I want us to make a foldable mini camera quadcopter, small enough to land on your palm. It's for people of 14 and up who have never flown anything. They'll fly it round the living room and watch the picture on their phone. We only sell online, so it gets thrown about in a parcel first, and then every disappointment comes back as a return. A dead battery or a broken propeller mustn't mean a return: people should be able to sort those out at home without tools. Plan on 200,000 a year.

Ready to fly, with everything fitted, keep it within 140 x 140 mm and under 40 g. Folded by hand, it has to lie in a box tray of 115 x 65 x 35 mm; whatever comes off without tools can lie beside it. It should hover for 7.2 minutes, on 3.7 V so our USB charging lead suits it, and draw 6.9 W doing so. Flat out, I want lift of at least 1.75 times its weight, with the rotors at about 30,000 rpm, the speed our noise measurements cover. It must hold its height by itself and send live 640 x 480 video over 2.4 GHz Wi-Fi. It's for indoors, 0 to 35 °C. A curtain or a chair leg pushing with 0.5 N mustn't get at the rotors, and it should survive a 1 m drop onto a hard floor. The battery flies in the parcel, so it has to pass UN 38.3.

It'll sell at about 35 euros, so parts and assembly have to stay under 11. We can call on machine shops, moulders, painters and platers, die cutters, sheet-metal people, board assemblers, and traders in motors, cells, cameras and screws. Tell me honestly where it falls short.

**Design reasoning**

## What the brief asks in numbers

I take 32 g as the nominal flying mass. My sum of the pieces with guards is 35.6 g, an estimate still to be weighed, so I size the lift for that.

- Hover: 35.6 / 4 = 8.9 gf, or 0.087 N a rotor. My full-throttle case is 0.17 N, 1.94 times that.
- Energy: 6.9 W x 0.12 h = 0.83 Wh.
- Drop: 0.0356 kg x 9.81 x 1 m = 0.35 J, on any foot, arm or guard, or on the pack.

Positions below are in mm: x from the centreline, y rearward from midway between the rotors, z above the floor.

## Getting four rotors into a 65 mm tray

The motors stand on a 60 mm square. Propellers 45.8 mm across leave 14 mm between their circles.

| Choice | Options | Verdict |
|---|---|---|
| Arms | Fixed | 71 mm across the motor pods alone, so too wide |
| | All four fold 90° rearward | The rear motors would cross the centreline (9.9 - 14.9 = -5 mm) and collide |
| | **Front 90°, rear 45°** | Rear motors end 27 mm apart, front ones beside the waist |
| Guards | Fixed | Folded size stays about 109 x 110 mm |
| | **Clip-on** | 57 x 102 x 29 mm without them, blades turned fore and aft |
| Drive | Brushless | Three-phase drivers, six switches a motor instead of one |
| | Geared brushed | Eight more gears to buy, fit and break |
| | **Direct coreless brushed** | One switch a motor, propeller on the shaft |
| Battery | Sealed in | Lighter, but a dead cell becomes a return |
| | **Slide-in pack** | Costs a case and a connector, swaps by hand |

The cost aim settles the drive. It also makes me use one arm moulding on both sides, and one guard in all four places.

## Rotors: 30,000 rpm without gears

Each motor is 6 x 15 mm with a 0.8 mm shaft, and runs in its own bushes. I estimate 20,800 rpm and 0.34 mN m in the hover, and 29,000 rpm and 0.65 mN m flat out, with lift of 1.94 times the weight. The motor is rated at 0.65 mN m. The controller cuts each pulse at 1.5 A, which gives 0.9 mN m.

The propeller's bore is 0.76 mm, so it presses on without glue; the pull that takes it off by hand is to be tested. Its blades are 0.85 mm thick over most of their length so that the melt fills them. A thinner blade would fly better.

Six ribs, 5.8 mm across their crests, grip the can in the pod's top; six more grip it in the foot cup below. Slots above and below let air through.

## Folds that stay open, and give in a crash

Each arm ends in a ring on a 4.4 mm hollow post. A boss of the upper body comes down through the ring and rests on the post. A screw pulls boss and post together, and the ring keeps 0.1 mm of play above and below, so tightening can't jam it.

A finger rising from the deck wedges its nose in a notch of the ring. I estimate a holding torque of at least 29 mN m in front and 20 mN m behind. The rotor's reaction is 0.9 mN m at most, so it can't fold an arm. At the front pod it takes at least 29 / 22.8 = 1.3 N to fold the arm, so a hard frontal knock pushes it back.

Front arms stop against walls, rear ones on a key of their post. The rear guards' rails meet at 39° of fold, so the rear detent already holds from 36°.

## Keeping curtains off the blades

The rail's inner face stands 7.3 mm outside the blade tips. Two struts run under the propeller, turn up near its tips and pass outside them. With 0.5 N on the rail's middle, each strut carries 0.25 N x 13.4 mm / 0.35 mm³ = 10 MPa. On the rail's end the nearer strut takes about 0.66 N, or 25 MPa. Polypropylene stands repeated bending better than ABS.

But the rails leave gaps of about 72 mm in front, 69 mm behind and 49 mm at the sides, and there a chair leg reaches the blades without bending anything. Before release each rail must run further round its rotor to close them, on more and stiffer struts, as long free ends would bend into the blades; the struts' number and depth have to be worked out. That adds weight, and with the guards on the arms may then neither fold nor give in a crash, so the drop test must be done with the longer rails.

## Pack, current and heat

The cell is a 280 mAh pouch, 6 x 20 x 34.8 mm, with its own protection board, in a welded case that ends 3 mm behind the body. A 250 mAh cell would be 3.3 mm shorter, but would hover for only 0.925 Wh x 85 % / 6.9 W = 6.8 min. It lies behind the middle and balances the nose. Wings carry it on two lips of the bay, and a barb drops 0.85 mm behind it. A keyed plug stops reversed polarity.

Four motors at 1.5 A take 6 A, and the electronics up to 0.5 A. The contacts carry 9 A. The cell is rated for 25 x 0.28 = 7 A, and a full stall takes 6.5 A until the controller stops all motors after 0.2 s. That margin is too thin to count on at 0 °C: the cell's sag must be measured cold, and the current limit lowered if it's too deep.

One board carries the controller, inertial sensor, receiver, Wi-Fi processor and a barometer for height hold. A foam arch keeps the rotors' draught off the barometer. Five slots in the keel cool the board's nose. The bought camera looks 10° down.

## Pieces and how they are made

At this volume moulding wins for every shaped plastic piece. It asks for walls of about 1 mm, draft of mostly 0.7°, and openings that the mould's halves can close on each other. A thermoformed canopy would be light, but would lack the screw bosses and the button's pin.

| Piece | Material | Process |
|---|---|---|
| Lower and upper body | ABS | Injection moulded, one slide each |
| Canopy | ABS, red | Injection moulded |
| Tail trim | ABS | Injection moulded, sprayed silver |
| Arms and arm covers, front and rear | ABS | Injection moulded |
| Guards | PP | Injection moulded, one slide |
| Propellers, two hands | PP | Injection moulded |
| Lens bezel | ABS | Injection moulded, chrome plated |
| Battery tray and lid | ABS | Injection moulded, welded together |
| Lens window | PC film | Die cut |
| Cell tape, barometer foam | Foam | Die cut |
| Flight board | FR4 | Etched, placed, reflowed |

Motors, cell, camera, LEDs, switch, aerials, connectors and 14 tapping screws are bought.

## Wires through a folding joint

Two leads leave each can at the foot, turn up inside the pod and run in the arm's channel. They climb a ramp and lie round a spool on the hinge ring, so folding unwinds them a little instead of kinking them. The motor's plug passes a 3.3 x 1.27 mm slot at the ramp. Its poles carry 1.5 A, the same as the current limit. The camera's flex makes a loop in the keel, which lets the board be lifted.

## Assembly and repair

1. Build the arms: motor up into the pod, leads in the channel, cover on, one screw.
2. Fit window, bezel and camera to the lower body. Plug in the flex and screw the board down.
3. Drop the arms on their posts and press in their plugs.
4. Build the top from upper body, LEDs, trim and canopy. Plug in the LEDs, close it, and drive four hinge screws from below.
5. Slide in the pack, clip on the guards, press on the propellers.

Nothing is soldered inside the shell. Pack, guards and propellers are meant to be changed by hand. A new arm means sliding the pack out, which covers the rear hinge screws, and undoing all four.

## Check against the brief

The changes due before release aren't in the model yet: it still has the short guard rails on two struts each, the detent fingers at their full stress, and no weight saved elsewhere.

| Target | Verdict |
|---|---|
| 140 x 140 mm | Met: 124 x 122 mm. The feet span 64 mm, which suits a palm about 80 mm wide; landing there is to be tried with beginners |
| Under 40 g | Met on the nominal 32 g and on the 35.6 g estimate; to be weighed |
| Folded in 115 x 65 x 35 mm | Met: 57 x 102 x 29 mm, guards off |
| 7.2 min hover | Not shown yet: at the 7.2 W below, 0.28 Ah x 3.7 V x 85 % / 7.2 W = 7.3 min, so little over that the time must be tested. Above 36 g it falls short, which leaves the longer rails only 0.4 g |
| 3.7 V | Met: one lithium polymer cell, 3.7 V nominal. Your USB charging lead must have the pack's keyed 2 mm plug; please tell me whether it does, or it needs a new one |
| 6.9 W hover, 1.75 times lift, 30,000 rpm | Hover power missed on the estimate: 6.9 W would do for 34.6 g with a 250 mAh cell, but the bigger cell and its longer case add 1 g and take it to 6.9 W x (35.6 / 34.6)^1.5 = 7.2 W. Lift and speed to be tested; estimates 1.94 times, 29,000 rpm. The weight that the cell, its case and the longer rails add must be saved elsewhere before release; with walls of about 1 mm already, where is still to be found |
| Height hold, 640 x 480 video | Provided for; to be tested |
| 0 to 35 °C | To be tested, the board's nose above all |
| 0.5 N on a guard | Missed between the rails, where a chair leg gets in. On the rails to be tested; a push on the rail's end may bring it to the blades |
| 1 m drop, UN 38.3 | To be tested, and so is the boxed craft for the parcel's knocks |
| Home repair without tools | Met for the pack, which slides out once its barb is lifted 0.85 mm; to be tested for the propellers' pull-off force |
| 200,000 a year | Served by moulding every shaped plastic piece |
| 11 euros | Not costed: parts and assembly must be priced before release; served by brushed direct drive, shared arm and guard moulds, and ABS and PP |

Weak spots:

- With guards on, folding saves little: about 109 x 110 mm. The longer rails may rule it out.
- The rear arms must fold first, with their blades turned clear by hand.
- The detent fingers see an estimated 35 MPa as they snap over, and 42 MPa with moulding scatter. That is close to what ABS stands, so they must be made thinner or their noses shorter, which costs some holding torque, and then they need a cycle test.
- The pack's underside is only 0.55 mm above the floor, so a flat drop can strike it as the feet give. The drop test must include that; if the case or cell suffers, the feet must be longer.

design.py (build123d, millimetres) builds the pieces and their assembly, and ends with product, the parts list, where each made piece names the folder of its shop programs. Its other words: bodies: what moves as one, the first standing still; joins: how the copies of a body hold; joints: a tree, each at 0 in the pose drawn; after: joints that move first; holds_by: the pair that keeps a setting, or hand, or load; stops: copies that meet at the end of a range; followers: pushed along until they touch; cables: drawn only; order: each copy with the way it comes from, and how far; show: about six seconds of the product at work; comes_out: pulls right out; limbs: a latch, tab or flap that bends as part of its piece; yearly: how many are made in a year; spec: the ratings, loads, sizes and flows of such a product; drives: what moves each axis; balances: it walks, flies, swims or balances. Part 1 of 2:

FILE: design.py
"""Foldable mini camera quadcopter: four direct-drive coreless motors, a Wi-Fi camera and a slide-in lithium pack."""
import math
from functools import cache
from typing import NamedTuple

from build123d import *


# The nose points to -y and the craft's left is +x. Outlines are (x, y) or (x, y, corner radius); those of the body give its left half.
WALL = 0.9
DRAFT, SHUT_OFF = 0.7, 3  # the second in windows, where the mould's halves shut on each other
PLAY = 0.1
SIDES = (1, -1)
CUT = Mode.SUBTRACT

# Tapping screws 1.2 x 4, and 1.2 x 8 in the hinges
SCREW_D, SCREW_L, HINGE_SCREW_L, SCREW_HEAD_D, SCREW_HEAD_H = 1.2, 4, 8, 2.3, 1
PILOT_D, CLEAR_D, BOSS_D, TIP_ROOM = 0.96, 1.4, 2.9, 0.6

# Heights above the floor; cuts that run out of the body end at OVER_ALL and BESIDE_ALL
SKIRT_Z, DECK_UNDER, DECK_Z, SILL_Z, NOSE_SPLIT, WAIST_SPLIT, TAIL_DECK_Z = 7.6, 9.4, 10.4, 13.8, 17.6, 19.5, 20.4
ARM_UNDER, ARM_PARTING, POD_TOP = DECK_Z + PLAY, 15.4, 21.8
OVER_ALL, BESIDE_ALL = 26, 16


class Arm(NamedTuple):
    y: float  # of the motor
    angle: float  # of the left arm, from +x
    reach: float  # pivot to motor
    fold: float  # rearward swing to its stop
    detent: float  # where its detent's nose stands, from the open arm's direction
    finger: tuple  # how far that finger reaches to either side of its nose
    half: float  # half width at the pivot
    top: float  # crown at the pivot
    pod_top: float  # crown at the pod
    crown: float  # rise of the crown over its edges
    shoulder: float  # radius of those edges


MOTOR_X = 30
FRONT = Arm(y=-30, angle=-33.5, reach=22.8, fold=90, detent=225, finger=(-2.5, 2.5), half=3.4, top=19.7, pod_top=18.6, crown=0.2, shoulder=1.3)
REAR = Arm(y=30, angle=36.5, reach=25, fold=45, detent=220.5, finger=(-2.6, 1.7), half=4.2, top=20.3, pod_top=19.1, crown=0.45, shoulder=0.3)
ARM_HALF, ARM_START, ARM_WALL = 2.25, 4.3, 1.15
FOLD_WITH_GUARDS = 36  # the rear detents hold from here to the stop, so also with the guards on, whose rails meet at 39

# Coreless motor 615
MOTOR_D, MOTOR_L, SHAFT_D, SHAFT_OUT, MOTOR_NOSE_D = 6, 15, 0.8, 4.5, 2.2
MOTOR_Z = POD_TOP - ARM_WALL

# Pod and foot cup, about the motor's axis with +x outward
POD_D, POD_BORE, SEAT_D, SEAT_Z, SEAT_GRIP, POD_EYE = 8.9, 6.8, 6.2, 14, 2.9, 4.2
CRUSH_RIBS, CRUSH_D, CRUSH_LEAD, CUP_GRIP_Z = 6, 5.8, 0.8, 7.5  # the can flattens the crests of V ribs, in pod and cup
POD_PROFILE = [(-5.2, ARM_UNDER), (5.15, ARM_UNDER), (5.2, ARM_PARTING), (5.15, 16.8), (3.85, POD_TOP), (-3.9, POD_TOP), (-5.3, ARM_PARTING)]
POD_RIBS, POD_EDGE_R = [(6, 2.3), (0, 2.3), (-1, 2.65), (-6, 2.65)], 0.3
POD_SLOT_ANGLES, POD_SLOT_W, POD_SLOT_R, POD_SLOT_Z, CUP_SLOT_Z = (60, 120, 240, 300), 1.1, 2.6, 19, 7
WIRE_WAY_HALF = 1.1
DOVETAIL, DOVETAIL_DRAFT, DOVETAIL_GRIP = [(5.15, 2.3), (3.7, 1.5)], 0.6, 0.04  # a taper, on which the guard wedges as it clicks
BARB_TOP, BARB_W = 17.6, 2.3
BARB_PROFILE = [(5, 13.6), (6.12, ARM_PARTING), (6.1, BARB_TOP), (4.6, BARB_TOP)]
CUP_UNDER, CUP_BORE = 2.5, 6.3
CUP_PROFILE = [(0, 0), (1.9, 0, 0.9), (2.2, CUP_UNDER), (4.1, CUP_UNDER, 0.5), (4.2, 8.6), (4.4, 9), (4.42, ARM_UNDER), (0, ARM_UNDER)]
CUP_ROOM = [(0, 1), (0.9, 1), (1.2, CUP_UNDER + WALL), (CUP_BORE / 2 - 0.17, CUP_UNDER + WALL, 0.3), (CUP_BORE / 2 + 0.02, 7.1), (CUP_BORE / 2 + 0.1, ARM_UNDER), (0, ARM_UNDER)]
CUP_WEB, CUP_WEB_HALF = [(-2, CUP_UNDER + 0.2), (-4.1, CUP_UNDER + 0.2), (-6.7, ARM_UNDER), (-2, ARM_UNDER)], 2.45
CUP_WAY = [(0, CUP_UNDER + WALL + 0.2), (-3.5, CUP_UNDER + WALL + 0.2), (-5.3, 9), (-5.35, ARM_UNDER), (0, ARM_UNDER)]
CUP_LUG, CUP_LUG_Z = [(-4.8, 2.9), (-6.6, 2.9)], 7.2
CUP_RIB_Z, LEDGE_R, LEDGE_W, STRIP_START = 3.2, 2.3, 1.2, 9.8
COVER_SCREW, COVER_BOSS_D, TAB_T, COVER_TAB = (-8.2, 0.75), 2.85, 1, [(-5.6, 2.4), (-11.2, 2.45, 1)]  # the screw stands by the cup, which stops the motor; its tab lies on the arm's underside and isn't sunk

# Fold hinge
POST_D, POST_TOP, POST_BORE, POST_SEAT, HINGE_PLAY = 4.4, 16, 2.6, 10.9, 0.1
RING_D, RING_TOP, RING_EYE, SPOOL_D, SPOOL_TOP = 6.8, 18, 3, 4.8, 19.15  # the motor's leads lie round the spool, below the seam that the top closes
COLLAR_D, ROOF_GAP = 4.2, 3.55
LEAD_RAMP, LEAD_RAMP_HALF, PLUG_WAY = [(2.15, SPOOL_TOP), (3.42, 15.6)], 1.65, 1.35  # the motor's plug is threaded up between the ramp and the roof's end
KEY_ANGLE, KEY_R, KEY_H = 52, 3.4, 4.2  # the stop of a rear arm
EAR_D, STOP_FROM, STOP_T = 7.1, 1.5, 1.2  # a front arm stands on an ear of the deck, and stops on two walls along its flanks
# Detent: a tapered finger, drawn free. Its nose wedges in a V notch of the ring, PRELOAD further out, and presses the ring on post and boss
FINGER_R, FINGER_ROOT_T, FINGER_TIP_T, FINGER_BLEND, FINGER_BEND = 3.8, 1.35, 0.9, 0.3, 5
NOSE_R, NOSE_HALF, NOSE_FLANK, NOSE_H, NOSE_LEAD = 2.9, 0.25, 40, 1.2, 0.4
NOTCH_R, PRELOAD = 3, 0.2
SLOT_PLAY, HEAD_ROOM = 0.15, 0.25

# Body
NOSE_PLAN = [(0, -39.9, 42), (11.2, -37.2, 1.5), (13.5, -31, 14)]
BODY_PLAN = [*NOSE_PLAN, (13.8, -13, 3), (12.25, -9.6), (12.25, 2.2), (13.25, 5), (13.25, 15.5), (9.5, 21.5), (6.6, 24.2)]
ROOM_PLAN = [(8.2, -33.6), (8.8, -35.7), (10.25, -35.4), (12.55, -30.8, 13), (12.85, -13.3), (11.25, -9.8), (11.25, 2.4), (12.3, 5.2), (12.3, 13), (15, 13), (15, 27)]
UNDER_PLAN = [(8.6, -33.6), (9, -34.8), (10.5, -34.4), (12.45, -30.8, 13), (12.75, -13.3), (12, -11.8), (15, -11.8), (15, 4.4), (12.2, 4.4), (12.2, 13.2), (12.75, 15.2), (15, 15.2), (15, 27)]
NOSE_LEAN, NOSE_END, NOSE_FROM, NOSE_TO, NOSE_EDGE_R = 15, -19, -42, -32, 0.55
BULGE_BEVEL, BULGE_FROM, BULGE_TO = [(13, 6), (13.3, DECK_Z), (14, 6)], 2, 16
TAIL_WALL = [(4.4, 17.5), (5.5, 17.5), (6.2, 24.1), (5.1, 24.1)]
DECK_WINDOW = [(5.8, -7.2, 1.5), (5.8, 7.5, 1.5)]
BAND_HALF, BAND_R, BAND_T = 9.9, 2.9, 1.4
# Chin and keel: y, half width, lowest z, widest z, highest z, fullness
KEEL_ROWS = [(-34.3, 5.9, 3.7, 8.8, 13.4, 2), (-30.5, 7, 3.2, 9.8, 13.4, 2.3), (-25, 6.9, 3, 10, 13.4, 3), (-18, 6.5, 3, 10, 13.4, 3.6), (-10.8, 6.5, 3, 10, 13.4, 4)]
KEEL_ROOM_ROWS = [(-32.6, 5.2, 4.5, 11, 13, 2.5), (-29.5, 6, 4.1, 11, 13, 2.7), (-25, 5.85, 4, 11, 13, 3.3), (-18, 5.45, 4, 11, 13, 4), (-10.6, 5.45, 4, 11, 13, 4.4)]
KEEL_FLOOR = KEEL_ROOM_ROWS[-1][2]
VENTS, VENT_FIRST, VENT_PITCH, VENT_W, VENT_HALF = 5, -28.5, 2.3, 1.1, 2.4  # in the keel, under the Wi-Fi processor
LENS_Y, LENS_Z, LENS_TILT, CHIN_D = -36.4, 8.2, 10, 8.3
LENS = Plane((0, LENS_Y, LENS_Z), x_dir=(1, 0, 0), z_dir=(0, -math.cos(math.radians(LENS_TILT)), -math.sin(math.radians(LENS_TILT))))
CHIN_NOTCH, CHIN_NOTCH_DEPTH = [(7.7, -2), (4.75, 4.35)], 1.7
BEZEL_D, BEZEL_T, BEZEL_EYE, WINDOW_D, WINDOW_T = 7.2, 1.6, 3.8, 4.8, 0.5
SEAT_TAPER = LENS_TILT + 1  # of the seats on the lens's axis, so that they draw straight ahead
CAMERA_W, CAMERA_T, CAMERA_DEPTH, BARREL_D, BARREL_L = 6.5, 3, 2.7, 3.8, 1
LAMP_X, LAMP_Y, LAMP_Z, LAMP_D, LAMP_SINK_D = 6.8, -38.9, 17, 3, 4
LAMP_SEAT, LAMP_FLANGE_D, LAMP_FLANGE_T, LAMP_LEG_PITCH, LAMP_LEG_L = 2.7, 3.8, 1, 2.54, 0.8  # T-1 package, legs cropped

# Canopy, upper body and tail trim
CANOPY_PLAN = [(0, -41, 25), (10.9, -37.1, 5), (13.85, -31, 11), (14.1, -12.2, 4), (9.1, -6.8, 1.5), (5.9, 12, 1.8), (0, 13, 22)]
DOME_SPINE = [(-43, 18.6), (-38, 20.7), (-32, 22.15), (-24, 23.2), (-14, 23.8), (-4, 24.15), (6, 24.3), (16, 24.2), (28, 24)]
DOME_R, DOME_HALF, CANOPY_T, CANOPY_EDGE_R = 37, 20, 1.05, 0.5
FLANK, FLANK_STEP, SEAM_W, SEAM_DEPTH = [(8.6, -40.5), (16, -41), (16, -14.5), (14.7, -14.5)], 0.06, 0.4, 0.14
BUTTON_Y, BUTTON_D, BUTTON_SLOT, BUTTON_RISE, TONGUE_HALF, TONGUE_ROOT = -4.4, 6.8, 0.45, 0.2, 1.6, 1.6
PUSH_Y, PUSH_D, PUSH_GAP = -6.6, 1.9, 0.25
CANOPY_SCREWS, WELL_D = [(-29, 18), (8, 19.8)], 4.8  # y and height of each boss's foot
SPINE_PLAN = [*NOSE_PLAN, (13.8, -12.6), (8.7, -7), (5.5, 11.6, 1.5), (0, 12.6, 22)]
ROOF_WINDOW, LAMP_WINDOW = [(7, -25.5, 2), (7, -9, 2), (4.6, 4.5, 2)], [(2.6, -41), (16, -41), (16, -31.5), (2.6, -31.5)]
TAIL_DECK_PLAN = [(12.15, -10.5), (12.15, 2.2), (13.2, 5), (13.2, 16), (11.8, 17.8), (10.3, 18.3), (5.8, 18.9), (6.4, 24.2)]
HUMP_SECTION, HUMP_PROFILE = [(11.95, TAIL_DECK_Z), (9, 22.6)], [(-10.5, 22.1), (-3.5, 22.1), (12, TAIL_DECK_Z)]
HUMP_STEP, HUMP_STEP_PLAN = 0.6, [(8.4, -6.4), (10.3, -2.6), (13, 1.5), (13, 14)]  # the shoulders lie lower ahead of the trim's points
COAMING, COAMING_TOP, COAMING_SLOPE = [(10.7, 9), (10.7, 13.2), (7.7, 17.5), (5.6, 17.9)], 21.1, 35  # the tail deck rises to the trim
DECK_EAR, DECK_EAR_TOP = [(12.5, 12), (14.75, 14.05), (12.6, 16.95)], 20.1  # closes the rear arm's root beside the trim
RIDGE = [(10.4, -1.4), (11.8, 0.6), (12.9, 5), (12.9, 15.8), (11.6, 17.6), (10.2, 18.1), (8.9, 18.1), (11.7, 13.6)]
TAIL_GATE, TAIL_GATE_Z = [(4.85, 23.1), (4.95, 24.15)], 12.4
# Facets of the trim: inner edge, outer edge, thickness
TRIM_ROWS = [((10.1, -2.3, 22.7), (15.2, 4.6, 20.8), 1.2), ((11.5, 13.6, 21.7), (13.7, 16.6, 21.35), 1.05), ((8.2, 18.9, 22.2), (8.3, 24, 22.6), 1.1), ((7.5, 19.2, 22.2), (7.3, 24.3, 22.6), 1.4), ((6.7, 19.5, 21.5), (6.3, 24.9, 21.5), 1.1)]
TRIM_FRONT, TRIM_EDGE_R = -1.4, 0.4  # its points are blunted
TRIM_PEGS, PEG_D, PEG_TOP = [(11.9, 6.5), (3, 21.6)], 1.2, 21.3

# Propeller: radius, half chord, height of the chord's middle, pitch angle, thickness
BLADE_ROWS = [(0.8, 1.95, 25.8, 29.5, 0.95), (4, 2.65, 25.75, 25, 0.9), (8, 3.45, 25.7, 19, 0.85), (12.2, 3.95, 25.7, 14.5, 0.85), (15.8, 3.95, 25.7, 11.8, 0.85),
              (18.9, 3.5, 25.7, 10, 0.85), (21.1, 2.55, 25.7, 9, 0.85), (22.4, 1.35, 25.7, 8.5, 0.65), (22.9, 0.35, 25.7, 8.3, 0.3)]
# Its aerofoil: place on the chord, from the trailing to the leading edge, and share of the thickness that it has beyond the edges'
AEROFOIL, BLADE_EDGE, BLADE_CAMBER = [(-1, 0), (-0.68, 0.76), (-0.3, 0.96), (0.25, 1), (0.76, 0.76), (1, 0)], 0.2, 0.022  # full toward the trailing edge, so that the melt reaches it
HUB_D, HUB_Z, HUB_TOP, HUB_ROUND, NECK_D, NECK_Z, PROP_BORE = 4.5, 24.2, 28.8, 1.15, 3.1, 22, 0.76
PROP_BORE_TOP, HUB_EYE, HUB_WEB = MOTOR_Z + SHAFT_OUT, 0.9, 1.2
PROP_ANGLES = {"front left": 53, "front right": 127, "rear left": 131, "rear right": 41}

# Guard
RAIL_R, RAIL_W, RAIL_H, RAIL_TOP, RAIL_SPAN, RAIL_EDGE_R = 31, 1.55, 1.65, 26.9, 89.5, 0.45
STRUT_FOOT, STRUT_ANGLE, STRUT_KNEE, STRUT_KNEE_R, STRUT_RUN = (5.4, 3.4), 24.4, 17.8, 5.5, 24.3
STRUT_W, STRUT_T, STRUT_EDGE_R = 1.2, 1.4, 0.3
SADDLE_PLAN = [(6.4, 4.1, 0.4), (4.3, 4.1), (3.45, 2.95), (4.25, 1.7)]
SADDLE_UNDER, SADDLE_TOP = 8.6, 13.4
CLIP_X, CLIP_T, CLIP_HALF, CLIP_TOP, CLIP_R, CLIP_EDGE_R = 5.4, 0.92, 2.3, 18.8, 0.8, 0.25

# Battery pack round a 602033 cell, with contacts at 2 mm pitch
CELL_T, CELL_W, CELL_L, CELL_R, CELL_BOARD_L, CELL_BOARD_T, CELL_END = 6, 20, 34.8, 1, 4.5, 3.6, 25.3
TAPE_T, TAPE_W, TAPE_L = 0.4, 16, 24  # holds and cushions the cell; its give and the air above leave 0.5 for swelling
LID_T, TRAY_T, PACK_UNDER, PACK_TOP, PACK_HALF, PACK_FRONT, PACK_REAR, PACK_R = 0.95, 1.1, 0.55, DECK_UNDER - PLAY, 11.3, -10.8, 27.3, 2.1
PACK_FLOOR, PACK_RIM = PACK_UNDER + TRAY_T, PACK_TOP - LID_T
DIRECTOR_H, DIRECTOR_W, DIRECTOR_L, DIRECTOR_PITCH, DIRECTORS_ALONG, DIRECTORS_ACROSS = 0.3, 0.6, 3, 4, 9, 5  # an interrupted ridge, which spares the cell weld energy
SNOUT_HALF, SNOUT_FRONT, SNOUT_UNDER, SKID_X = 4.4, -15, 4.9, 2.4
SNOUT_GUIDE = [(SNOUT_HALF + PLAY, -12.9), (SNOUT_HALF + PLAY, -11.9), (5.2, -11), (5.7, -11), (5.7, -12.9)]
WING_X, WING_T, WING_TO, WING_LEAD = 12, 0.95, 13.2, 2.2
LIP_X, LIP_FROM, LIP_TO, LIP_UNDER, LIP_RAMP, LIP_WINDOW_X, BAY_HALF = 11.35, 5.4, 12.6, 6.2, 0.9, 11.25, 12.1
GRIPS, GRIP_FIRST, GRIP_PITCH, GRIP_H = 3, 17.5, 2, 0.35
LATCH_HALF, LATCH_SLOT, LATCH_ROOT, LATCH_END, LATCH_TOP, LATCH_DROP, LATCH_GAP, LATCH_BEND = 3.2, 1, 13.2, 29.9, 11, 0.85, 0.3, 6
SOCKET_W, SOCKET_L, SOCKET_FLANGE, CONTACT_PITCH, CONTACT_D, CONTACT_L = 5.6, 3.2, 0.95, 2, 1, 2.6
CONTACT_Z = (SNOUT_UNDER + TRAY_T + PACK_RIM) / 2
POLE_KEY, POLE_KEY_H, POLE_KEY_L, CONTACT_LEAD = (2, 0.45), 0.6, 3, 0.25  # a blade in one corner enters before the pins, and only one way round
PLUG_W, PLUG_L, PLUG_H, PLUG_GROOVE, PLUG_RIB, TAIL_D = 7, 2.8, 3.4, 0.8, 1.15, 0.8
PLUG_Y = SNOUT_FRONT - PLAY - PLUG_L / 2
PACK_TRAVEL = 46

# Board
BOARD_T, BOARD_Z = 0.8, 13.8
BOARD_TOP = BOARD_Z + BOARD_T
BOARD_PLAN = [(10.3, -33.2, 0.8), (12, -29.5, 2), (12, -24.7, 0.8), (8, -22.6, 1), (6, -21.6, 1), (4.6, -15, 1), (7.6, -13.9, 1), (10.5, -9.8, 1), (10.5, 8.3, 0.8), (4.9, 8.3, 0.8), (4.1, 21.5, 0.8)]
BOARD_SCREWS, BOARD_RESTS = [(8.6, -2), (10.3, -26.4)], [(-2.9, -8.1), (0, 8.5)]  # the rests stand where the board's underside is bare
SWITCH_W, SWITCH_L, SWITCH_H, PLUNGER_D, PLUNGER_H, SWITCH_TRAVEL = 3, 2.5, 1.2, 1.5, 0.4, 0.15
BAROMETER, FOAM_W, FOAM_H, FOAM_T, FOAM_ARCH_W, FOAM_ARCH_H = (0, 10.8), 4.8, 2.6, 3, 2.7, 1.1
# Keyed plugs of the JST ACH series, pressed in from above: the left motors' sockets and the lamps', each with its turn from leads ahead
MOTOR_SOCKETS, LAMP_SOCKET = {FRONT: (6.7, -6.9, 0), REAR: (7, 2.9, 180)}, (0, -11.2, 0)
ACH_PITCH, ACH_L, ACH_H, ACH_CHEEK, ACH_FLOOR, ACH_GRIP = 1.2, 4.3, 1.4, 0.6, 0.3, 0.02
FLEX_MOUTH = (0, -29.8, BOARD_Z - 0.9)
RADIO_AERIAL_PAD, WIFI_AERIAL_PAD = (-2.6, 20.2), (6.8, -31.4)
AERIAL_D, AERIAL_RISE, AERIAL_BEND = 0.6, 4.2, 1.8
RADIO_AERIAL_RUN, WIFI_AERIAL_RUN = [(-1.3, -9), (-1.3, -26.5)], [(0, 7.7), (-11.4, 7.7), (-11.4, -0.3)]
MOTOR_WIRE_D, SUPPLY_WIRE_D, SIGNAL_WIRE_D, FLEX_T = 0.5, 0.9, 0.4, 0.15


def both(half):
    """A whole outline from its half at +x."""
    return [*half, *((-p[0], *p[1:]) for p in reversed(half) if p[0])]


def both_y(half):
    """A whole outline from its half at +y."""
    return [*half, *((p[0], -p[1], *p[2:]) for p in reversed(half) if p[1])]


def on_side(points, side):
    return [(side * p[0], *p[1:]) for p in points]


def polar(r, angle):
    return r * math.cos(math.radians(angle)), r * math.sin(math.radians(angle))


def tan(angle):
    return math.tan(math.radians(angle))


def outline(points, plane=Plane.XY, inset=0.0):
    """A face through the points, moved in by inset, with their corner radii."""
    ring = [Vector(p[0], p[1]) for p in points]
    hand = math.copysign(1, sum(a.cross(b).Z for a, b in zip(ring, ring[1:] + ring[:1])))
    corners = []
    for k, p in enumerate(points):
        come, go = (ring[k] - ring[k - 1]).normalized(), (ring[(k + 1) % len(ring)] - ring[k]).normalized()
        turn = math.atan2(come.cross(go).Z, come.dot(go))
        inward = Vector(0, 0, hand).cross(come + go).normalized()
        corner, convex = ring[k] + inward * (inset / math.cos(turn / 2)), math.copysign(1, turn * hand)
        r = max(p[2] - convex * inset, 0.15) if len(p) > 2 else 0
        run = r * math.tan(abs(turn) / 2)
        corners.append((corner - come * run, corner + inward * (convex * r * (1 / math.cos(turn / 2) - 1)), corner + go * run))
    edges = []
    for k, (start, middle, end) in enumerate(corners):
        edges.append(Edge.make_line(corners[k - 1][2], start))
        if (end - start).length > 1e-6:
            edges.append(Edge.make_three_point_arc(start, middle, end))
    return plane * Face(Wire(edges))


def drafted(points, z0, z1, mode=Mode.ADD, inset=0.0, draft=DRAFT, plane=Plane.XY):
    """Feature: the outline raised or sunk from z0 to z1, narrowing by its draft."""
    return loft([outline(points, plane.offset(z0), inset), outline(points, plane.offset(z1), inset + abs(z1 - z0) * tan(draft))], ruled=True, mode=mode)


def pin(at, d, z0, z1, mode=Mode.ADD, draft=DRAFT, plane=Plane.XY):
    """Feature: a round boss or hole of diameter d at z0, narrowing toward z1."""
    section = [(0, z0), (d / 2, z0), (d / 2 - abs(z1 - z0) * tan(draft), z1), (0, z1)]
    return turned(section, mode, plane.location * Pos(*at))


def turned(section, mode=Mode.ADD, place=Location()):
    """Feature: a section (radius, height) revolved about the z of its place."""
    return revolve(place * outline(section, Plane.XZ), Axis(place.position, Plane(place).z_dir), mode=mode)


def along_x(profile, x0, x1, mode=Mode.ADD):
    """Feature: a profile (y, z) extruded from x0 to x1."""
    return extrude(outline(profile, Plane.YZ.offset(x0)), x1 - x0, dir=(1, 0, 0), mode=mode)


def along_y(profile, y0, y1, mode=Mode.ADD):
    """Feature: a profile (x, z) extruded from y0 to y1."""
    return extrude(outline(profile, Plane.XZ.offset(-y0)), y1 - y0, dir=(0, 1, 0), mode=mode)


def rectangle(x0, x1, y0, y1):
    return [(x0, y0), (x1, y0), (x1, y1), (x0, y1)]


def rotated(points, angle):
    c, s = polar(1, angle)
    return [(p[0] * c - p[1] * s, p[0] * s + p[1] * c, *p[2:]) for p in points]


def pivot(arm, side=1):
    x, y = polar(arm.reach, arm.angle)
    return side * (MOTOR_X - x), arm.y - y


def at_hinge(arm, points, side=1, turn=0.0):
    """Points given from an arm's pivot, along and across the arm when it is folded by turn, in the body's frame."""
    x, y = pivot(arm)
    return on_side([(x + p[0], y + p[1], *p[2:]) for p in rotated(points, arm.angle + turn)], side)


def arm_place(arm, side):
    return Location((side * MOTOR_X, arm.y, 0), (0, 0, arm.angle if side > 0 else 180 - arm.angle))


def arm_half(arm, out):
    """Half the arm's width at a distance from its pivot."""
    return arm.half + (ARM_HALF - arm.half) * out / (arm.reach - ARM_START)


def arm_flank(arm, start, end, extra, way):
    return [(out, way * (arm_half(arm, out) + extra)) for out in (start, end)]


def swing(arm, side, inner, play=SLOT_PLAY):
    """The plan that an arm sweeps between open and folded, from the radius inner outward."""
    far = arm.reach / 2
    opened = at_hinge(arm, arm_flank(arm, inner, far, play, -1), side)
    folded = at_hinge(arm, arm_flank(arm, far, inner, play, 1), side, arm.fold)
    rim = at_hinge(arm, [polar(far + 2, arm.fold / 2)], side)
    hub = at_hinge(arm, [polar(inner + 0.2, arm.fold * k / 2) for k in (2, 1, 0)] if inner > 0 else [polar(-2, arm.fold / 2)], side)
    return [*opened, *rim, *folded, *hub]


def sector(r0, r1, start, end):
    steps = [start + (end - start) * k / 4 for k in range(5)]
    return [*(polar(r1, a) for a in steps), *(polar(r0, a) for a in reversed(steps))]


def oval(plane, half, down, up, fullness):
    """A closed smooth section: fullness 2 is an ellipse, 4 a rounded box."""
    spots = []
    for k in range(24):
        c, s = polar(1, 90 + 15 * k)
        power = fullness if s < 0 else 2
        r = (abs(c) ** power + abs(s) ** power) ** (-1 / power)
        spots.append(plane.from_local_coords((half * r * c, (down if s < 0 else up) * r * s)))
    return Face(Wire([Edge.make_spline(spots, periodic=True, parameters=list(range(25)))]))


def keel_sections(rows):
    """The first section leans forward by its draft."""
    return [oval(Plane((0, y, mid), (1, 0, 0), (0, -1, -tan(DRAFT) * (y == rows[0][0]))), half, mid - low, high - mid, fullness) for y, half, low, mid, high, fullness in rows]


@cache
def dome(drop=0.0, above=False):
    """All that lies under (or above) the canopy's surface, lowered by drop: one arc carried along the spine."""
    sag = DOME_R - math.sqrt(DOME_R**2 - DOME_HALF**2)
    far = 40 if above else 0
    sections = []
    for y, z in DOME_SPINE:
        left, right = (DOME_HALF, y, z - drop - sag), (-DOME_HALF, y, z - drop - sag)
        rest = Wire.make_polygon([right, (-DOME_HALF, y, z - drop - 20 + far), (DOME_HALF, y, z - drop - 20 + far), left], close=False)
        sections.append(Wire([Edge.make_three_point_arc(left, (0, y, z - drop), right), *rest.edges()]))
    return Solid.make_loft(sections)


def trim_sections(up=0.0):
    """Sections of the tail trim from its left tip to its right; with up, of the room above its underside."""
    sections = []
    for inner, outer, t in [*TRIM_ROWS, *((*on_side(row[:2], -1), row[2]) for row in reversed(TRIM_ROWS))]:
        across = Vector(outer[:2]) - Vector(inner[:2])
        plane, r = Plane(inner[:2], x_dir=across, z_dir=across.cross(Vector(0, 0, 1))), () if up else (TRIM_EDGE_R,)
        sections.append(outline([(0, inner[2] + up, *r), (across.length, outer[2] + up, *r), (across.length, outer[2] - t), (0, inner[2] - t)], plane))
    return sections


def nose_flank(tip, radii):
    """Points of one flank of a detent's nose whose tip stands at the given radius."""
    return [(r, NOSE_HALF + (r - tip) / tan(NOSE_FLANK)) for r in radii]


def nose_plan():
    flank = nose_flank(NOSE_R, (NOSE_R, RING_D / 2 - 0.05))
    return both_y([*flank, (FINGER_R + 0.3, flank[1][1])])


def notch_plan(tip, spread=0.0):
    """A notch whose flanks stop a nose at the radius tip; spread widens it by an angle each way."""
    flank = nose_flank(tip, (NOTCH_R, RING_D / 2 + 0.15))
    return [*rotated(flank, spread), *rotated([(r, -s) for r, s in reversed(flank)], -spread)]


def finger_plan(arm):
    return rectangle(FINGER_R - FINGER_BLEND, FINGER_R + FINGER_ROOT_T, *arm.finger)


def finger(arm):
    """Feature: a detent's finger, blended into the deck where it is stretched, with a lead-in on its nose for the ring."""
    inner = FINGER_R + (RING_TOP - DECK_Z) * tan(DRAFT)
    with BuildPart() as spring:
        along_y([(FINGER_R - 1, DECK_Z - 0.2), (FINGER_R - 1, DECK_Z), (FINGER_R, DECK_Z, FINGER_BLEND), (inner, RING_TOP), (inner + FINGER_TIP_T, RING_TOP), (FINGER_R + FINGER_ROOT_T, DECK_Z), (FINGER_R + FINGER_ROOT_T, DECK_Z - 0.2)], -RING_D, RING_D)
        drafted(rectangle(0, RING_D, *arm.finger), DECK_Z, RING_TOP, Mode.INTERSECT)
        loft([Pos(out, 0, z) * outline(nose_plan()) for out, z in ((0, RING_TOP - NOSE_H), (0, RING_TOP - NOSE_LEAD), (NOSE_LEAD, RING_TOP))], ruled=True)
    return add(Location((*pivot(arm), 0), (0, 0, arm.angle + arm.detent)) * spring.part)


def finger_window(arm, side, mode, out=0.0):
    """Feature: the shaft through the deck, up to a finger's nose; moved out, it leaves a rib on the finger in place of a groove."""
    sections = []
    for z in (DECK_UNDER, RING_TOP - NOSE_H):
        grown = (RING_TOP - NOSE_H - z) * tan(SHUT_OFF)
        half = nose_plan()[1][1] + PLAY + grown
        plan = rectangle(NOSE_R - PLAY - grown + out, FINGER_R - 0.08 + grown / 5 + out, -half, half)
        sections.append(outline(at_hinge(arm, plan, side, arm.detent), Plane.XY.offset(z)))
    return loft(sections, ruled=True, mode=mode)


def lip_window(side, mode):
    """Feature: the hole in the deck over a lip of the battery bay, down to the lip's top, which falls away at its mouth."""
    top = PACK_RIM - WING_T - PLAY
    with BuildPart() as window:
        lean = (DECK_Z - LIP_UNDER) * tan(SHUT_OFF)
        mouth, foot = rectangle(LIP_WINDOW_X - lean, BAY_HALF, LIP_FROM - lean, LIP_TO + lean), rectangle(LIP_WINDOW_X, BAY_HALF - 0.05, LIP_FROM, LIP_TO)
        loft([outline(on_side(plan, side), Plane.XY.offset(z)) for plan, z in ((mouth, DECK_Z), (foot, LIP_UNDER))], ruled=True)
        along_x([(0, OVER_ALL), (0, top), (LIP_TO - 2 * LIP_RAMP, top), (LIP_TO + LIP_RAMP / 2, top - 1.25 * LIP_RAMP), (LIP_TO + LIP_RAMP / 2, OVER_ALL)], -BESIDE_ALL, BESIDE_ALL, Mode.INTERSECT)
    return add(window.part, mode=mode)


def band_outline(play):
    """The lamp band, seen from the front."""
    return both([(BAND_HALF - play, SILL_Z + 1.5 * play, BAND_R), (BAND_HALF + 0.3 - play, OVER_ALL)])


def camera_pocket(mode):
    """Feature: the pocket behind the lens, open above."""
    plan = rectangle(-CAMERA_W / 2 - PLAY, CAMERA_W / 2 + PLAY, -CAMERA_DEPTH - 4, -CAMERA_DEPTH)
    return drafted(plan, -CAMERA_W / 2, 7, mode, draft=-0.6, plane=Plane(LENS.origin, (-1, 0, 0), LENS.y_dir))


def chin_notch(depth, inset, mode):
    """Feature: the notch round the chin, from a depth behind the lens straight ahead."""
    floor, mouth = (outline(both(CHIN_NOTCH), LENS.offset(-depth), inset - grown) for grown in (0, 0.2))
    return loft([floor, Pos(0, -8, 0) * mouth], ruled=True, mode=mode)


def lens_seats(extra, mode):
    """Feature: the tapered seat of the bezel and the hole for the camera's barrel."""
    pin((0, 0), BEZEL_D + PLAY + extra + 2 * tan(SEAT_TAPER), 1, -BEZEL_T - extra / 2, mode, SEAT_TAPER, LENS)
    pin((0, 0), BARREL_D + PLAY + extra + 2 * CAMERA_DEPTH * tan(SEAT_TAPER), 0, -CAMERA_DEPTH, mode, SEAT_TAPER, LENS)


def make_lower_body():
    with BuildPart() as pocket_walls:  # the stops of the front arms, and the walls behind the folded rear ones
        drafted(at_hinge(FRONT, arm_flank(FRONT, STOP_FROM, 4.8, -2 * PLAY, -1) + arm_flank(FRONT, 5.6, STOP_FROM, STOP_T, -1)), DECK_Z, NOSE_SPLIT - PLAY)
        drafted(at_hinge(FRONT, arm_flank(FRONT, STOP_FROM, 6.3, -2 * PLAY, 1) + arm_flank(FRONT, 5.9, STOP_FROM, STOP_T, 1), 1, FRONT.fold), DECK_Z, WAIST_SPLIT)
        drafted(TAIL_WALL, DECK_Z, WAIST_SPLIT)
        mirror(about=Plane.YZ)
    with BuildPart() as slots:  # that the arms swing in
        for arm, play in ((FRONT, (DECK_Z - ARM_PARTING) * tan(DRAFT)), (REAR, SLOT_PLAY)):
            drafted(swing(arm, 1, -1, play), DECK_Z, WAIST_SPLIT + 1, draft=-DRAFT)
        mirror(about=Plane.YZ)
    with BuildPart() as fittings:
        # Ear, stop key, pivot posts and detent fingers
        pin(pivot(FRONT), EAR_D, DECK_Z, DECK_UNDER)
        drafted(at_hinge(REAR, sector(POST_D / 2 - 0.4, KEY_R, -KEY_ANGLE / 2, KEY_ANGLE / 2), 1, REAR.fold / 2), DECK_Z, DECK_Z + KEY_H)
        for arm in (FRONT, REAR):
            turned([(0, DECK_Z), (POST_D / 2, DECK_Z), (POST_D / 2 - 0.06, POST_TOP - 0.3), (POST_D / 2 - 0.35, POST_TOP), (0, POST_TOP)], place=Pos(*pivot(arm)))
            finger(arm)
            finger_window(arm, 1, Mode.ADD, FINGER_BLEND)
        # Lip that carries a wing of the pack, guide and skid for its snout, rib that takes the battery plug's push
        drafted(rectangle(LIP_X, 13.15, LIP_FROM, LIP_TO), DECK_Z, LIP_UNDER)
        drafted(SNOUT_GUIDE, SNOUT_UNDER, DECK_UNDER)
        skid = SNOUT_UNDER - PLAY
        along_x([(SNOUT_FRONT, KEEL_FLOOR - 0.2), (SNOUT_FRONT, skid), (PACK_FRONT - 1, skid), (PACK_FRONT - PLAY, skid - 0.4), (PACK_FRONT - PLAY, KEEL_FLOOR - 0.2)], SKID_X - WALL / 2, SKID_X + WALL / 2)
        groove, seat = PLUG_W / 2 - PLUG_GROOVE + PLAY / 2, CONTACT_Z - PLUG_H / 2 - PLAY
        with BuildPart():
            along_y([(0, KEEL_FLOOR - 0.3), (3.4, KEEL_FLOOR - 0.1), (5.2, seat), (5.8, seat + 2), (5.8, DECK_UNDER), (groove + 0.5, DECK_UNDER), (groove + 0.06, DECK_UNDER - 0.7), (groove, seat), (0, seat)], PLUG_Y - 1, PLUG_Y + 1)
            drafted(rectangle(-1, 7, PLUG_Y - PLUG_RIB / 2, PLUG_Y + PLUG_RIB / 2), KEEL_FLOOR - 0.5, DECK_Z, Mode.INTERSECT)
        # Posts of the board; the front one is tied to the wall
        for at in BOARD_SCREWS:
            pin(at, BOSS_D, DECK_Z, BOARD_Z)
        x, y = BOARD_SCREWS[-1]
        drafted(rectangle(x, 12.8, y - WALL / 2, y + WALL / 2), DECK_Z, BOARD_Z - 0.5)
        mirror(about=Plane.YZ)
        for at in BOARD_RESTS:
            pin(at, 1.6, DECK_Z, BOARD_Z)
    with BuildPart() as holes:
        for arm in (FRONT, REAR):
            pin(pivot(arm), POST_BORE, DECK_UNDER, POST_SEAT)
            pin(pivot(arm), CLEAR_D + 0.2, POST_SEAT, POST_TOP, draft=1)
            finger_window(arm, 1, Mode.ADD)
        lip_window(1, Mode.ADD)
        drafted(rectangle(LATCH_HALF, LATCH_HALF + LATCH_SLOT, LATCH_ROOT, LATCH_END), DECK_UNDER, DECK_Z, draft=0)
        for at in BOARD_SCREWS:
            pin(at, PILOT_D + 0.03, BOARD_Z, BOARD_TOP - SCREW_L - TIP_ROOM, draft=0.55)
        mirror(about=Plane.YZ)
        drafted(both(DECK_WINDOW), DECK_Z, DECK_UNDER)
        for k in range(VENTS):
            y = VENT_FIRST + k * VENT_PITCH
            drafted(rectangle(-VENT_HALF, VENT_HALF, y - VENT_W / 2, y + VENT_W / 2), KEEL_FLOOR - 1.5, KEEL_FLOOR + 1, draft=0)
    with BuildPart() as body:
        # Deck with its skirt, and the walls
        drafted(both(BODY_PLAN), DECK_Z, SKIRT_Z)
        drafted(both(BODY_PLAN), DECK_Z, WAIST_SPLIT)
        drafted(both(UNDER_PLAN), SKIRT_Z - 1, DECK_UNDER, CUT)
        along_x(rectangle(NOSE_FROM, NOSE_END, NOSE_SPLIT, OVER_ALL), -BESIDE_ALL, BESIDE_ALL, CUT)
        # The nose leans back under the lamp band, and the chin swells out of a notch in it
        (_, tip, radius), (x, y, _) = NOSE_PLAN[:2]
        ahead = [(0, tip - 0.1, radius), (2 * x, 2 * y - tip - 0.1), (2 * x, NOSE_FROM)]
        extrude(outline(both(ahead), Plane.XY.offset(SILL_Z + 0.6)), 8, dir=(0, *polar(1, NOSE_LEAN - 90)), mode=CUT)
        chin_notch(CHIN_NOTCH_DEPTH, 0, CUT)
        leaning = [f for f in body.faces() if f.normal_at().Y < -0.8 and abs(f.normal_at().Z + math.sin(math.radians(NOSE_LEAN))) < 0.03]
        outer = Shell(leaning).edges()
        fillet([e for e in outer if e.center().Z < SILL_Z - 2 and sum(e in f.edges() for f in leaning) == 1], NOSE_EDGE_R)
        loft([oval(LENS, CHIN_D / 2, CHIN_D / 2, CHIN_D / 2, 2), *keel_sections(KEEL_ROWS)])
        # Rooms above the deck and in the keel, and the seats of bezel and camera
        drafted(both(ROOM_PLAN), DECK_Z, WAIST_SPLIT + 1, CUT, inset=0.2, draft=-DRAFT)
        loft(keel_sections(KEEL_ROOM_ROWS), mode=CUT)
        along_y(band_outline(0), NOSE_FROM, NOSE_TO, CUT)
        lens_seats(0, CUT)
        camera_pocket(CUT)
        add(pocket_walls.part)
        add(slots.part, mode=CUT)
        add(fittings.part)
        add(holes.part, mode=CUT)
        for side in SIDES:
            along_y(on_side(BULGE_BEVEL, side), BULGE_FROM, BULGE_TO, CUT)
        # Battery latch: a thickened tongue of the deck whose barb drops behind the pack
        catch, point, shoulder = PACK_REAR + LATCH_GAP, PACK_TOP - LATCH_DROP, LATCH_HALF + LATCH_SLOT + 1.6
        tail = BODY_PLAN[-1][1] - 2 * PLAY  # the tongue runs on from the deck's end, over the pack
        along_x([(tail, DECK_Z), (tail, DECK_UNDER), (catch, DECK_UNDER), (catch, point), (catch + 0.3, point), (LATCH_END, DECK_UNDER + PLAY), (LATCH_END, DECK_Z)], -LATCH_HALF, LATCH_HALF)
        drafted(both([(shoulder, DECK_WINDOW[1][1] + PLAY), (shoulder, LATCH_ROOT), (LATCH_HALF, LATCH_ROOT), (LATCH_HALF, LATCH_END)]), DECK_Z, LATCH_TOP, draft=0)
    return body.part


def hump(wall, mode):
    """Feature: the sloping shoulders between canopy and waist, with their step, or their room inside a wall."""
    (front, _), (rear, _) = HUMP_PROFILE[0], HUMP_PROFILE[-1]
    foot = WAIST_SPLIT + 0.3 - 2 * wall
    for step in (HUMP_STEP, 0):
        lowered = lambda z: max(z - step, TAIL_DECK_Z)
        with BuildPart() as shoulders:
            along_y(both([(HUMP_SECTION[0][0] - wall, foot), *((x - wall, lowered(z) - wall / 2) for x, z in HUMP_SECTION)]), front - 1, rear + 1)
            along_x([(front, foot - 1), *((y, lowered(z) - wall) for y, z in HUMP_PROFILE), (rear, foot - 1)], -BESIDE_ALL, BESIDE_ALL, Mode.INTERSECT)
            if not step:
                drafted(both(HUMP_STEP_PLAN), foot - 1, OVER_ALL, Mode.INTERSECT, wall)
        add(shoulders.part, mode=mode)


def lamp_plane(side):
    return Plane((side * LAMP_X, LAMP_Y, LAMP_Z), x_dir=(1, 0, 0), z_dir=(0, -1, 0))


def lamp_bore(side, ahead):
    """Feature: a dished mouth and a bore for a 3 mm LED, from so far ahead of its tip."""
    bore, mouth = LAMP_D / 2 + PLAY, LAMP_SINK_D / 2
    return turned([(0, ahead), (mouth + (ahead + 0.6) * tan(5), ahead), (mouth, -0.6), (bore, -1.2), (bore, -LAMP_SEAT - 0.6), (0, -LAMP_SEAT - 0.6)], place=lamp_plane(side).location)


def make_upper_body():
    step = (NOSE_SPLIT - DECK_Z) * tan(DRAFT)
    with BuildPart() as roof:  # bars under the canopy
        drafted(both(SPINE_PLAN), NOSE_SPLIT, OVER_ALL, inset=WALL / 2)
        for window in (both(ROOF_WINDOW), LAMP_WINDOW, on_side(LAMP_WINDOW, -1)):
            drafted(window, OVER_ALL, NOSE_SPLIT - 1, CUT)
        add(dome(CANOPY_T + WALL + PLAY), mode=CUT)
    with BuildPart() as band:
        drafted(both(SPINE_PLAN), NOSE_SPLIT, SILL_Z, inset=step)
        drafted(both(SPINE_PLAN), NOSE_SPLIT, SILL_Z, CUT, inset=BAND_T + step, draft=-DRAFT)
        along_y(band_outline(PLAY), NOSE_FROM, NOSE_TO, Mode.INTERSECT)
    with BuildPart() as bosses:
        # Those that enter the hinge rings, and the wells for the canopy's
        for arm, top in ((FRONT, OVER_ALL), (REAR, WAIST_SPLIT + 0.3)):
            pin(pivot(arm), COLLAR_D, SPOOL_TOP + PLAY, top, draft=-DRAFT)
            turned([(0, POST_TOP), (BOSS_D / 2 - 0.3, POST_TOP), (BOSS_D / 2 - 0.03, POST_TOP + 0.3), (BOSS_D / 2, SPOOL_TOP + PLAY), (0, SPOOL_TOP + PLAY)], place=Pos(*pivot(arm)))
        mirror(about=Plane.YZ)
        for y, z in CANOPY_SCREWS:
            pin((0, y), WELL_D, z - WALL, OVER_ALL, draft=-DRAFT)
        drafted(both(TAIL_GATE), WAIST_SPLIT, TAIL_GATE_Z, draft=0.55)
    with BuildPart() as holes:
        for arm in (FRONT, REAR):
            pin(pivot(arm), PILOT_D, POST_TOP, POST_SEAT + HINGE_SCREW_L + TIP_ROOM, draft=0)
        for at in TRIM_PEGS:
            pin(at, PEG_D + 2 * PLAY, OVER_ALL, WAIST_SPLIT - 1, draft=0)
        lamp_bore(1, 0.5)
        mirror(about=Plane.YZ)
        for y, z in CANOPY_SCREWS:
            pin((0, y), BOSS_D + PLAY, z, OVER_ALL, draft=-1)
            pin((0, y), CLEAR_D, z, z - WALL, draft=0)
    with BuildPart() as coaming:
        drafted(both(TAIL_DECK_PLAN), TAIL_DECK_Z - 0.3, COAMING_TOP, inset=0.15)
        drafted(rectangle(-BESIDE_ALL, BESIDE_ALL, COAMING[0][1] + 1, 20), TAIL_DECK_Z - 0.3, COAMING_TOP, Mode.INTERSECT)
        drafted(both(COAMING), TAIL_DECK_Z - 0.3, COAMING_TOP, CUT, 0.2, -COAMING_SLOPE)
    with BuildPart() as body:
        # The rim under the canopy, the tail deck, the shoulders and the ridges that carry the trim
        drafted(both(SPINE_PLAN), NOSE_SPLIT, OVER_ALL, inset=step)
        along_x(rectangle(NOSE_END, -NOSE_FROM, DECK_Z, WAIST_SPLIT), -BESIDE_ALL, BESIDE_ALL, CUT)
        drafted(both(TAIL_DECK_PLAN), WAIST_SPLIT, TAIL_DECK_Z)
        hump(0, Mode.ADD)
        for side in SIDES:
            drafted(on_side(RIDGE, side), TAIL_DECK_Z - 0.3, OVER_ALL - 3)
            drafted(on_side(DECK_EAR, side), WAIST_SPLIT, DECK_EAR_TOP)
        add(coaming.part)
        loft(trim_sections(up=3), ruled=True, mode=CUT)
        drafted(both([(x, y + (BAND_T - WALL) * (y < NOSE_TO), *r) for x, y, *r in SPINE_PLAN]), NOSE_SPLIT, OVER_ALL, CUT, inset=WALL + step)
        hump(WALL + PLAY, CUT)
        add(band.part)
        add(roof.part)
        for side in SIDES:
            drafted(swing(FRONT, side, COLLAR_D / 2, 2 * HEAD_ROOM), NOSE_SPLIT - 1, OVER_ALL, CUT, draft=-DRAFT)
        add(bosses.part)
        add(dome(CANOPY_T, True), mode=CUT)
        add(holes.part, mode=CUT)
    return body.part


def button_slot():
    """The slot that frees the button and its tongue."""
    with BuildSketch(Plane.XY.offset(TAIL_DECK_Z)) as slot:
        for extra, mode in ((BUTTON_SLOT, Mode.ADD), (0, CUT)):
            with Locations((0, BUTTON_Y)):
                Circle(BUTTON_D / 2 + extra, mode=mode)
                Rectangle(2 * (TONGUE_HALF + extra), TONGUE_ROOT - BUTTON_Y, align=(Align.CENTER, Align.MIN), mode=mode)
    return slot.sketch


def make_canopy():
    under = dict(DOME_SPINE)[-4] - CANOPY_T + 0.35  # within the wall at the button
    with BuildPart() as flanks:  # they lie a little lower, beyond a seam
        seam = [FLANK[0], *((x + SEAM_W, y) for x, y in (FLANK[0], FLANK[-1])), FLANK[-1]]
        for plan, depth in ((FLANK, FLANK_STEP), (seam, SEAM_DEPTH)):
            with BuildPart():
                for side in SIDES:
                    drafted(on_side(plan, side), SILL_Z, OVER_ALL, draft=0)
                add(dome(depth), mode=CUT)
    with BuildPart() as pad:
        pin((0, BUTTON_Y), BUTTON_D - 0.7, under, OVER_ALL)
        add(dome(-BUTTON_RISE), mode=Mode.INTERSECT)
    with BuildPart() as canopy:
        drafted(both(CANOPY_PLAN), NOSE_SPLIT - 1, OVER_ALL, inset=-0.05, draft=1)
        add(dome(), mode=Mode.INTERSECT)
        fillet([e for e in canopy.edges() if min(v.Z for v in e.vertices()) > NOSE_SPLIT], CANOPY_EDGE_R)
        add(dome(CANOPY_T), mode=CUT)
        add(flanks.part, mode=CUT)
        add(pad.part)
        extrude(button_slot(), 5, mode=CUT)
        # Push pin and screw bosses
        pin((0, PUSH_Y), PUSH_D, under, BOARD_TOP + SWITCH_H + PLUNGER_H + PUSH_GAP, draft=1.5)
        for y, z in CANOPY_SCREWS:
            pin((0, y), BOSS_D, z + 3.9, z)
            pin((0, y), PILOT_D, z, z - WALL + SCREW_L + TIP_ROOM, CUT, draft=0)
    return canopy.part


def make_tail_trim():
    with BuildPart() as trim:
        loft(trim_sections(), ruled=True)
        along_x(rectangle(NOSE_END, TRIM_FRONT, DECK_Z, OVER_ALL), -BESIDE_ALL, BESIDE_ALL, CUT)
        for side in SIDES:
            for at in on_side(TRIM_PEGS, side):
                pin(at, PEG_D, PEG_TOP, WAIST_SPLIT + PLAY, draft=0)
    return trim.part


def beam_sections(arm, wall=0.0, below=0.0, start=ARM_START, end=0.0):
    """An arm's sections at the pod and at the pivot, inside a wall of the given thickness."""
    sections = []
    for out in (arm.reach - start, end):
        half, top = arm_half(arm, out) - wall, arm.top + (arm.pod_top - arm.top) * out / (arm.reach - ARM_START) - wall
        lean = (ARM_PARTING - ARM_UNDER) * tan(DRAFT)
        waist = [(half + lean, ARM_UNDER - below)] if wall else [(half - lean, ARM_UNDER), (half, ARM_PARTING)]
        crown = [(half - lean, top - arm.crown, max(arm.shoulder - wall, 0.3)), (0, top + arm.crown * 0.2, half * (2 - wall))]
        sections.append(outline(both(waist + crown), Plane.YZ.offset(out - arm.reach)))
    return sections


def root_opening(arm):
    """The plan of the opening in the arm's roof, over the hinge ring."""
    inner = arm.half - ARM_WALL + 0.05
    if arm is FRONT:
        half = [(ROOF_GAP, LEAD_RAMP_HALF), (ROOF_GAP - 1, inner), (ROOF_GAP - 1.5, arm.half + 1), (-5, arm.half + 1)]
    else:
        half = [(ROOF_GAP, inner - 0.35), (-5, inner + 0.55)]
    return [(x - arm.reach, y) for x, y in both_y(half)]


def pod_slot(angle):
    return rotated(rectangle(POD_SLOT_R, POD_D, -POD_SLOT_W / 2, POD_SLOT_W / 2), angle)


def crush_ribs(root, grip):
    """Feature: the ribs that grip a motor's can, from the height root to grip, with a lead-in beyond."""
    crest, taper = CRUSH_D / 2, abs(grip - root) * tan(DRAFT) / 2
    levels = [(root, crest - taper), (grip, crest + taper), (grip + math.copysign(CRUSH_LEAD, grip - root), crest + 0.4)]
    for k in range(CRUSH_RIBS):
        turn = (k + 0.5) * 360 / CRUSH_RIBS
        loft([outline(rotated(both_y([(r, 0.04), (r + 0.4, 0.44)]), turn), Plane.XY.offset(z)) for z, r in levels], ruled=True)


def lead_ramp(arm, mode):
    """Feature: the slope from the channel up to the hinge's spool, as a slot that passes the motor's plug and bevels the roof's end from below."""
    beyond = [(x + PLUG_WAY, z) for x, z in reversed(LEAD_RAMP)]
    return along_y([(x - arm.reach, z) for x, z in (*LEAD_RAMP, *beyond)], -LEAD_RAMP_HALF, LEAD_RAMP_HALF, mode)

def make_arm(arm):
    hinge = (-arm.reach, 0)
    from_hinge = lambda points, turn=0: [(x - arm.reach, y) for x, y in rotated(points, turn)]
    with BuildPart() as claws:  # what the guard's claws take from the outer rib
        (x0, y0), (x1, y1) = DOVETAIL
        for way in SIDES:
            drafted([(2 * x0 - x1, way * (2 * y0 - y1)), (x1, way * y1), (x1 - 1, way * (y0 + 0.5))], ARM_UNDER, SADDLE_TOP + PLAY, draft=DOVETAIL_DRAFT)
    with BuildPart() as part:
        # Pod: a barrel with two ribs, tapered to its lid
        for z in (ARM_UNDER, POD_TOP):
            drafted(both_y(POD_RIBS), ARM_PARTING, z, draft=1)
        along_y(POD_PROFILE, -POD_D, POD_D, Mode.INTERSECT)
        fillet([e for e in part.edges() if abs(e.center().X) > 3.5 and e.center().Z > ARM_PARTING + 0.1 and (e.center().Y or e.center().Z > POD_TOP - 0.1)], POD_EDGE_R)
        add(claws.part, mode=CUT)
        with BuildPart():
            turned([(0, ARM_UNDER), (POD_D / 2 - 0.06, ARM_UNDER), (POD_D / 2, ARM_PARTING), (POD_D / 2 - 0.13, POD_TOP), (0, POD_TOP)])
            along_y(POD_PROFILE, -POD_D, POD_D, Mode.INTERSECT)
        along_y(BARB_PROFILE, -BARB_W / 2, BARB_W / 2)
        # Beam; its channel for the leads is open below
        loft(beam_sections(arm), ruled=True)
        loft(beam_sections(arm, ARM_WALL, 1, end=-1), ruled=True, mode=CUT)
        drafted(root_opening(arm), RING_TOP, POD_TOP, CUT, draft=-1)
        # Hinge ring with its spool and the ramp that leads to it; the rear one has a gap for the stop key, and clears the tail deck
        turned([(0, ARM_UNDER), (RING_D / 2 - 0.06, ARM_UNDER), (RING_D / 2, ARM_PARTING), (RING_D / 2 - 0.02, RING_TOP), (SPOOL_D / 2, RING_TOP), (SPOOL_D / 2, SPOOL_TOP), (0, SPOOL_TOP)], place=Pos(*hinge))
        bore, eye, floor = (POST_D + HINGE_PLAY) / 2, RING_EYE / 2, POST_TOP + HEAD_ROOM
        turned([(0, ARM_UNDER), (bore + 0.3, ARM_UNDER), (bore, ARM_UNDER + 0.3), (bore - 0.06, floor), (eye, floor), (eye + 0.02, SPOOL_TOP - 0.2), (eye + 0.2, SPOOL_TOP), (0, SPOOL_TOP)], CUT, Pos(*hinge))
        lead_ramp(arm, CUT)
        if arm is REAR:
            gap = (arm.fold + KEY_ANGLE) / 2
            drafted(from_hinge(sector(1, KEY_R + 0.4, -gap, gap)), ARM_UNDER, DECK_Z + KEY_H + HEAD_ROOM, CUT)
            drafted(from_hinge(rectangle(-1, ROOF_GAP, -6, 6)), WAIST_SPLIT - HEAD_ROOM, POD_TOP, CUT, draft=-3)
        # Notches for either side's finger. The folded rear arms lie in a wide one, whose floor leaves the finger all but free
        for way in SIDES:
            for z, draft in ((ARM_UNDER, -DRAFT), (RING_TOP, 0)):
                drafted(from_hinge(notch_plan(NOSE_R + PRELOAD), way * arm.detent), ARM_PARTING, z, CUT, draft=draft)
        if arm is REAR:
            drafted(from_hinge(notch_plan(NOTCH_R, (arm.fold - FOLD_WITH_GUARDS) / 2), 180), RING_TOP - NOSE_H - 2 * HEAD_ROOM, RING_TOP, CUT, draft=0)
        # Boss for the cover's screw
        pin(COVER_SCREW, COVER_BOSS_D, ARM_UNDER, arm.pod_top - 0.75, draft=-0.55)
        pin(COVER_SCREW, PILOT_D + 0.03, ARM_UNDER, arm.pod_top - 1.6, CUT, draft=0.5)
        # The lid's eye and the cooling slots
        turned([(0, ARM_UNDER), (POD_BORE / 2, ARM_UNDER), (POD_BORE / 2 - 0.04, SEAT_Z - 1), (SEAT_D / 2 + 0.05, SEAT_Z), (SEAT_D / 2, MOTOR_Z - SEAT_GRIP), (SEAT_D / 2, MOTOR_Z), (POD_EYE / 2, MOTOR_Z), (POD_EYE / 2, POD_TOP), (0, POD_TOP)], CUT)
        crush_ribs(MOTOR_Z, MOTOR_Z - SEAT_GRIP)
        drafted(rectangle(-ARM_START - 0.5, 0, -WIRE_WAY_HALF, WIRE_WAY_HALF), ARM_UNDER, SEAT_Z - 0.2, CUT)
        for angle in POD_SLOT_ANGLES:
            half = POD_SLOT_W / 2
            extrude(outline(both([(half, POD_SLOT_Z, half - 0.05), (half + 0.05, POD_TOP)]), Plane.YZ.rotated((0, 0, angle)).offset(POD_SLOT_R)), POD_D / 2, dir=(*polar(1, angle), 0), mode=CUT)
    return part.part


def make_front_arm():
    return make_arm(FRONT)


def make_rear_arm():
    return make_arm(REAR)


def cup_way(mode):
    """Feature: the way for the motor's leads, up through the cup's web."""
    with BuildPart() as way:
        along_y(CUP_WAY, -POD_D, POD_D)
        drafted(rectangle(-POD_D, 0, -WIRE_WAY_HALF, WIRE_WAY_HALF), ARM_UNDER, 0, Mode.INTERSECT)
    return add(way.part, mode=mode)


def make_arm_cover(arm):
    strip = [(out - arm.reach, arm_half(arm, out) - ARM_WALL - PLAY / 2) for out in (KEY_R + 0.7, arm.reach - STRIP_START)]
    with BuildPart() as cover:
        # Foot cup with its web and the lower end of the guard's rib
        turned(CUP_PROFILE)
        with BuildPart():
            along_y(CUP_WEB, -POD_D, POD_D)
            drafted(rectangle(-POD_D, 0, -CUP_WEB_HALF, CUP_WEB_HALF), ARM_UNDER, 0, Mode.INTERSECT, draft=1.5)
        drafted(both_y(DOVETAIL), ARM_UNDER, CUP_RIB_Z, draft=DOVETAIL_DRAFT)
        if arm is FRONT:
            drafted(both_y(CUP_LUG), ARM_UNDER, CUP_LUG_Z, draft=1.5)
        # Tab for its screw, and strip that closes the arm's channel
        drafted(both_y(COVER_TAB), ARM_UNDER, ARM_UNDER - TAB_T)
        drafted(both_y(strip), ARM_UNDER, ARM_UNDER + ARM_WALL)
        pin(COVER_SCREW, CLEAR_D, ARM_UNDER, ARM_UNDER - TAB_T, CUT, draft=0)
        # Room for the motor's end and its leads, with three ledges under the can's rim
        turned(CUP_ROOM, CUT)
        crush_ribs(CUP_UNDER + WALL - 0.2, CUP_GRIP_Z)
        cup_way(CUT)
        for angle in (0, 90, 270):
            drafted(rotated(rectangle(LEDGE_R, CUP_BORE / 2 + 0.4, -LEDGE_W / 2, LEDGE_W / 2), angle), CUP_UNDER + WALL - 0.2, MOTOR_Z - MOTOR_L - 2 * PLAY)
        for angle in POD_SLOT_ANGLES:
            drafted(pod_slot(angle), CUP_SLOT_Z, CUP_UNDER - 0.2, CUT, draft=-1)
    return cover.part


def make_front_arm_cover():
    return make_arm_cover(FRONT)


def make_rear_arm_cover():
    return make_arm_cover(REAR)


def blade_line(row, hand, skin):
    """Points of a cambered section's upper (skin 1), middle (0) or lower (-1) surface. hand 1 turns anticlockwise."""
    r, half, z, pitch, thick = row
    camber = lambda c: z + c * tan(pitch) - BLADE_CAMBER * c * c
    return [Vector(r, hand * at * half, camber(at * half) + skin * (BLADE_EDGE + share * (thick - BLADE_EDGE)) / 2) for at, share in AEROFOIL]


def between(top, under):
    """The face between two curves, each through the places of the aerofoil."""
    upper, lower = (Edge.make_spline(points, parameters=[at for at, _ in AEROFOIL]) for points in (top, under))
    return Face(Wire([upper, Edge.make_line(top[-1], under[-1]), lower, Edge.make_line(under[0], top[0])]))
